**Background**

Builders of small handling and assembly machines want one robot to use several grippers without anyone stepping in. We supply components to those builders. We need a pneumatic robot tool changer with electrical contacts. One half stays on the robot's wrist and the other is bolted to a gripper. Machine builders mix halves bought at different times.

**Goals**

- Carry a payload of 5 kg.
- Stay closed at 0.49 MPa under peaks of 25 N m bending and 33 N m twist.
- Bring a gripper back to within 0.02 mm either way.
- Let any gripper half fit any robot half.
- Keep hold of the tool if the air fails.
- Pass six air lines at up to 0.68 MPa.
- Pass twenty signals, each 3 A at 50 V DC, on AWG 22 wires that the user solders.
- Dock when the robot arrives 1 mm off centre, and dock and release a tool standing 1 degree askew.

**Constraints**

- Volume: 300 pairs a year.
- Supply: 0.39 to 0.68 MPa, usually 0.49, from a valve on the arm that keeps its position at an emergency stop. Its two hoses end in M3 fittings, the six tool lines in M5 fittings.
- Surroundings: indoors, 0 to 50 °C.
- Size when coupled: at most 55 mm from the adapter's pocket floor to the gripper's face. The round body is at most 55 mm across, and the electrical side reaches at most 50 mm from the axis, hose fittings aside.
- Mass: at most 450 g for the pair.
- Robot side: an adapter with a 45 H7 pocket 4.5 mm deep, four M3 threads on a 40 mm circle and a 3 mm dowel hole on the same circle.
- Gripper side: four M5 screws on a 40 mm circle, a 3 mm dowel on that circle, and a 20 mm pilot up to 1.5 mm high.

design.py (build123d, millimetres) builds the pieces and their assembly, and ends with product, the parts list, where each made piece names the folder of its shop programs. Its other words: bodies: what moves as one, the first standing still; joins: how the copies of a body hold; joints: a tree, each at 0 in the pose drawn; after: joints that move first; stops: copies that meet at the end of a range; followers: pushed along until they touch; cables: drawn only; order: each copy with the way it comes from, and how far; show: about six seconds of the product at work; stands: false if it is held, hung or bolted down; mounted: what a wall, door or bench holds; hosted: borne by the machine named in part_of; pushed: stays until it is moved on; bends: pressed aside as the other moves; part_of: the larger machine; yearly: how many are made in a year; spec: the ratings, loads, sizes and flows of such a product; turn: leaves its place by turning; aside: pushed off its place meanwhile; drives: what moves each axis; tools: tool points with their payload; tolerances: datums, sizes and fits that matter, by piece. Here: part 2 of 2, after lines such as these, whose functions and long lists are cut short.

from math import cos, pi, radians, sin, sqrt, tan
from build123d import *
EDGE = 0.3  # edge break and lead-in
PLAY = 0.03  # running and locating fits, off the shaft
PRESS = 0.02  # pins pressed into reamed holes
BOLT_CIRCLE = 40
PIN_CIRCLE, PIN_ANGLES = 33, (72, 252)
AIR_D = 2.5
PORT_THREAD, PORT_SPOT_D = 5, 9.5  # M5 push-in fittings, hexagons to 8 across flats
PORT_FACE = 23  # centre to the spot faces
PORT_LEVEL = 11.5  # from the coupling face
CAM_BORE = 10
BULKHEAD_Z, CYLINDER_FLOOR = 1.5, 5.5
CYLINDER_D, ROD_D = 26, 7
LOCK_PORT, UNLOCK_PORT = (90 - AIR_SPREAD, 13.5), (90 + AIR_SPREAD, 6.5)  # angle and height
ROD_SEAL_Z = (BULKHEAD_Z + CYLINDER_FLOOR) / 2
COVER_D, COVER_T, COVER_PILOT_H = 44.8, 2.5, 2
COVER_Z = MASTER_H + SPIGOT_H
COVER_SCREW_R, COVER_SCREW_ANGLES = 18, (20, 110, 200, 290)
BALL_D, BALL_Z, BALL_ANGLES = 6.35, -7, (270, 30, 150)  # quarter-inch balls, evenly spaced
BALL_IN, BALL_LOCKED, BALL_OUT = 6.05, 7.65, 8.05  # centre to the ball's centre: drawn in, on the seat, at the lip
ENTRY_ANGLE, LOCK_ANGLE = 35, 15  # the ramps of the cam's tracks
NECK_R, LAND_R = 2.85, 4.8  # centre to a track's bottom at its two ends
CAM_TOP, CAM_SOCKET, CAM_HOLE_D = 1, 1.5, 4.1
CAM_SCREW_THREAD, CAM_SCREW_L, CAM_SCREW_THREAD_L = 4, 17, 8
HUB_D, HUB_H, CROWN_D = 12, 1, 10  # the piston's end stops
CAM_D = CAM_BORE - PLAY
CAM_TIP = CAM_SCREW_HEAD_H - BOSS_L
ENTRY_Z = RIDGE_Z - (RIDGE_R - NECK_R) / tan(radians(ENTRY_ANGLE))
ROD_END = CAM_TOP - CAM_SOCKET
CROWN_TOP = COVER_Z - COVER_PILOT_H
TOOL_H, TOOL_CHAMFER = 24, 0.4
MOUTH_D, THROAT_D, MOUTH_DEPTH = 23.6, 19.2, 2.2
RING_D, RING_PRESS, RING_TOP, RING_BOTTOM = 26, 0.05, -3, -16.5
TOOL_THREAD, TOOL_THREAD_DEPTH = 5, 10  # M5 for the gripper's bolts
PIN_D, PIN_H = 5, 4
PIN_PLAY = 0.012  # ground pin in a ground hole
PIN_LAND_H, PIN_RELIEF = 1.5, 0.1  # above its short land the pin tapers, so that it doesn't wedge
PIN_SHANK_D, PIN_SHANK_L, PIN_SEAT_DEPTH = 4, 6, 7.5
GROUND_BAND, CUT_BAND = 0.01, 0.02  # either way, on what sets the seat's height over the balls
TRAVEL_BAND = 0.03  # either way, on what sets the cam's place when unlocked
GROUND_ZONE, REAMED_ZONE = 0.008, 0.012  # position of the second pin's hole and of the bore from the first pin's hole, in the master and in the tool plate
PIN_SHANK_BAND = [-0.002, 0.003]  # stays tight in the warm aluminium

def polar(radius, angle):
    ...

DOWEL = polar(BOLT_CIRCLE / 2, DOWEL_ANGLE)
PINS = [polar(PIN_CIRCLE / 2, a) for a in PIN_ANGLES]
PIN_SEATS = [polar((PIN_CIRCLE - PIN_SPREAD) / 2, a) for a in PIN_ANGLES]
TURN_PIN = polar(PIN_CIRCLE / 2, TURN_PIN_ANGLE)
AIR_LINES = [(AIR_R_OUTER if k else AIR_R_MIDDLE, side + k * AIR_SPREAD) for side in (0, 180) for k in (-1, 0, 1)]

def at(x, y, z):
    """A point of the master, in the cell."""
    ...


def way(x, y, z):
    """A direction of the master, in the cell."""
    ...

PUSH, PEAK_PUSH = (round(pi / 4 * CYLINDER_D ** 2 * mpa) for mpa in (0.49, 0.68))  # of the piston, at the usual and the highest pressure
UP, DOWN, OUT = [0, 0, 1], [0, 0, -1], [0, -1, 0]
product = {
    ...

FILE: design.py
    "spec": {
        "grams": 400,  # an estimate: 360 for the two plates and 40 for the contact blocks
        "volts": 50,
        "mates": [["Master body-1", f"PCD {BOLT_CIRCLE}"], ["Master body-1", f"M{PORT_THREAD}"], ["Tool body-1", f"PCD {BOLT_CIRCLE}"], ["Tool body-1", f"M{TOOL_THREAD}"]],
        "work": [{"drive": "lock", "by": "fluid", "out": "ball 1", "travel": BALL_LOCKED - BALL_IN, "newtons": 200, "rated": PUSH}],
        "loads": [
            {"in": "Master body-1", "bar": 6.8},
            {"on": "Seat ring-1", "newtons": round(PEAK_PUSH / tan(radians(LOCK_ANGLE))), "way": UP},  # the lock's pull at full pressure, without friction
            *[{"on": f"Locating pin-{k + 1}", "newtons": 1000, "way": [*polar(1, a + 90), 0], "at": [*PIN_SEATS[k], TOOL_H + PIN_LAND_H]}  # 33 N m of twist
              for k, a in enumerate(PIN_ANGLES)],
            {"on": "Dowel-1", "newtons": 1650, "way": way(1, 0, 0), "at": at(*DOWEL, COVER_Z + COVER_T + EDGE)},  # the same twist, should the bolts slip
        ],
        "flows": [
            {"of": "air", "bar": 6.8, "in": at(*polar(PORT_FACE - 1, LOCK_PORT[0]), LOCK_PORT[1]), "out": at(CROWN_D, 0, CROWN_TOP - 1), "bore": 1},
            {"of": "air", "bar": 6.8, "in": at(*polar(PORT_FACE - 1, UNLOCK_PORT[0]), UNLOCK_PORT[1]), "out": at(CROWN_D, 0, CYLINDER_FLOOR + 1), "bore": 1},
            *[{"of": "air", "bar": 6.8, "in": at(*polar(PORT_FACE - 1, a), PORT_LEVEL), "out": at(*polar(r, a), 0), "bore": 2} for r, a in AIR_LINES],
            *[{"of": "air", "bar": 6.8, "in": [*polar(r, a), TOOL_H - AIR_D], "out": [*polar(PORT_FACE - 1, a), TOOL_H - PORT_LEVEL], "bore": 2} for r, a in AIR_LINES],
        ],
    },
    # The seat's height under the ring's top is held within GROUND_BAND, and gauged over balls on every ring.
    # The cam's ramps are set from its tip, and each whole track is ground to its neck's position.
    "tolerances": {
        "Master body": {"datums": [[0, PIN_CIRCLE / 2, 0], [*PINS[0], PIN_H / 2], [0, CAM_BORE / 2, BALL_Z]], "features": [
            {"at": [*PINS[0], PIN_H / 2], "size": "H5"},
            {"at": [*PINS[1], PIN_H / 2], "size": "H5", "position": GROUND_ZONE},
            {"at": [0, CAM_BORE / 2, BALL_Z], "position": GROUND_ZONE},
            *[{"at": [*polar(BALL_LOCKED, a), BALL_Z], "size": "JS9", "position": 2 * CUT_BAND} for a in BALL_ANGLES],
            {"at": [0, COVER_SCREW_R, COVER_Z], "place": TRAVEL_BAND}]},
        "Tool body": {"datums": [[0, PIN_CIRCLE / 2, 0], [*PIN_SEATS[0], -PIN_H / 2], [0, RING_D / 2, BALL_Z]], "features": [
            {"at": [*PIN_SEATS[0], -PIN_H / 2], "size": "H6"},
            {"at": [*PIN_SEATS[1], -PIN_H / 2], "size": "H6", "position": REAMED_ZONE},
            {"at": [*TURN_PIN, -PIN_H / 2], "size": "H7"},
            {"at": [0, RING_D / 2, BALL_Z], "position": REAMED_ZONE},
            {"at": [0, (THROAT_D + RING_D) / 4, RING_TOP], "place": CUT_BAND}]},
        "Cam": {"datums": [[0, (CAM_HOLE_D + ROD_D) / 4, ROD_END], [0, CAM_D / 2, BALL_Z]], "features": [
            *[{"at": [*polar(NECK_R, a), (CAM_TIP + ENTRY_Z) / 2], "position": 2 * GROUND_BAND} for a in BALL_ANGLES],
            {"at": [0, (CAM_HOLE_D + CAM_D) / 4, CAM_TIP], "place": TRAVEL_BAND}]},
        "Piston": {"datums": [[0, CROWN_D / 4, CROWN_TOP], [0, (ROD_D - PLAY) / 2, ROD_SEAL_Z]], "features": [
            {"at": [0, (CAM_SCREW_THREAD + ROD_D) / 4, ROD_END], "place": TRAVEL_BAND}]},
        "Cylinder cover": {"datums": [[0, COVER_SCREW_R, COVER_Z], [*DOWEL, COVER_Z + COVER_T / 2]], "features": [
            {"at": [0, 0, CROWN_TOP], "place": TRAVEL_BAND}]},
        "Locating pin": {"datums": [[0, (PIN_SHANK_D + PRESS) / 2, -PIN_SHANK_L / 2]], "features": [
            {"at": [0, (PIN_D - PIN_PLAY) / 2, PIN_LAND_H / 2], "size": "h5"},
            {"at": [0, (PIN_SHANK_D + PRESS) / 2, -PIN_SHANK_L / 2], "size": PIN_SHANK_BAND}]},
    },
    "stands": False,
    "mounted": ["Tool body-1", "Master body-1"],  # in the tool stand, and on the robot's wrist
}
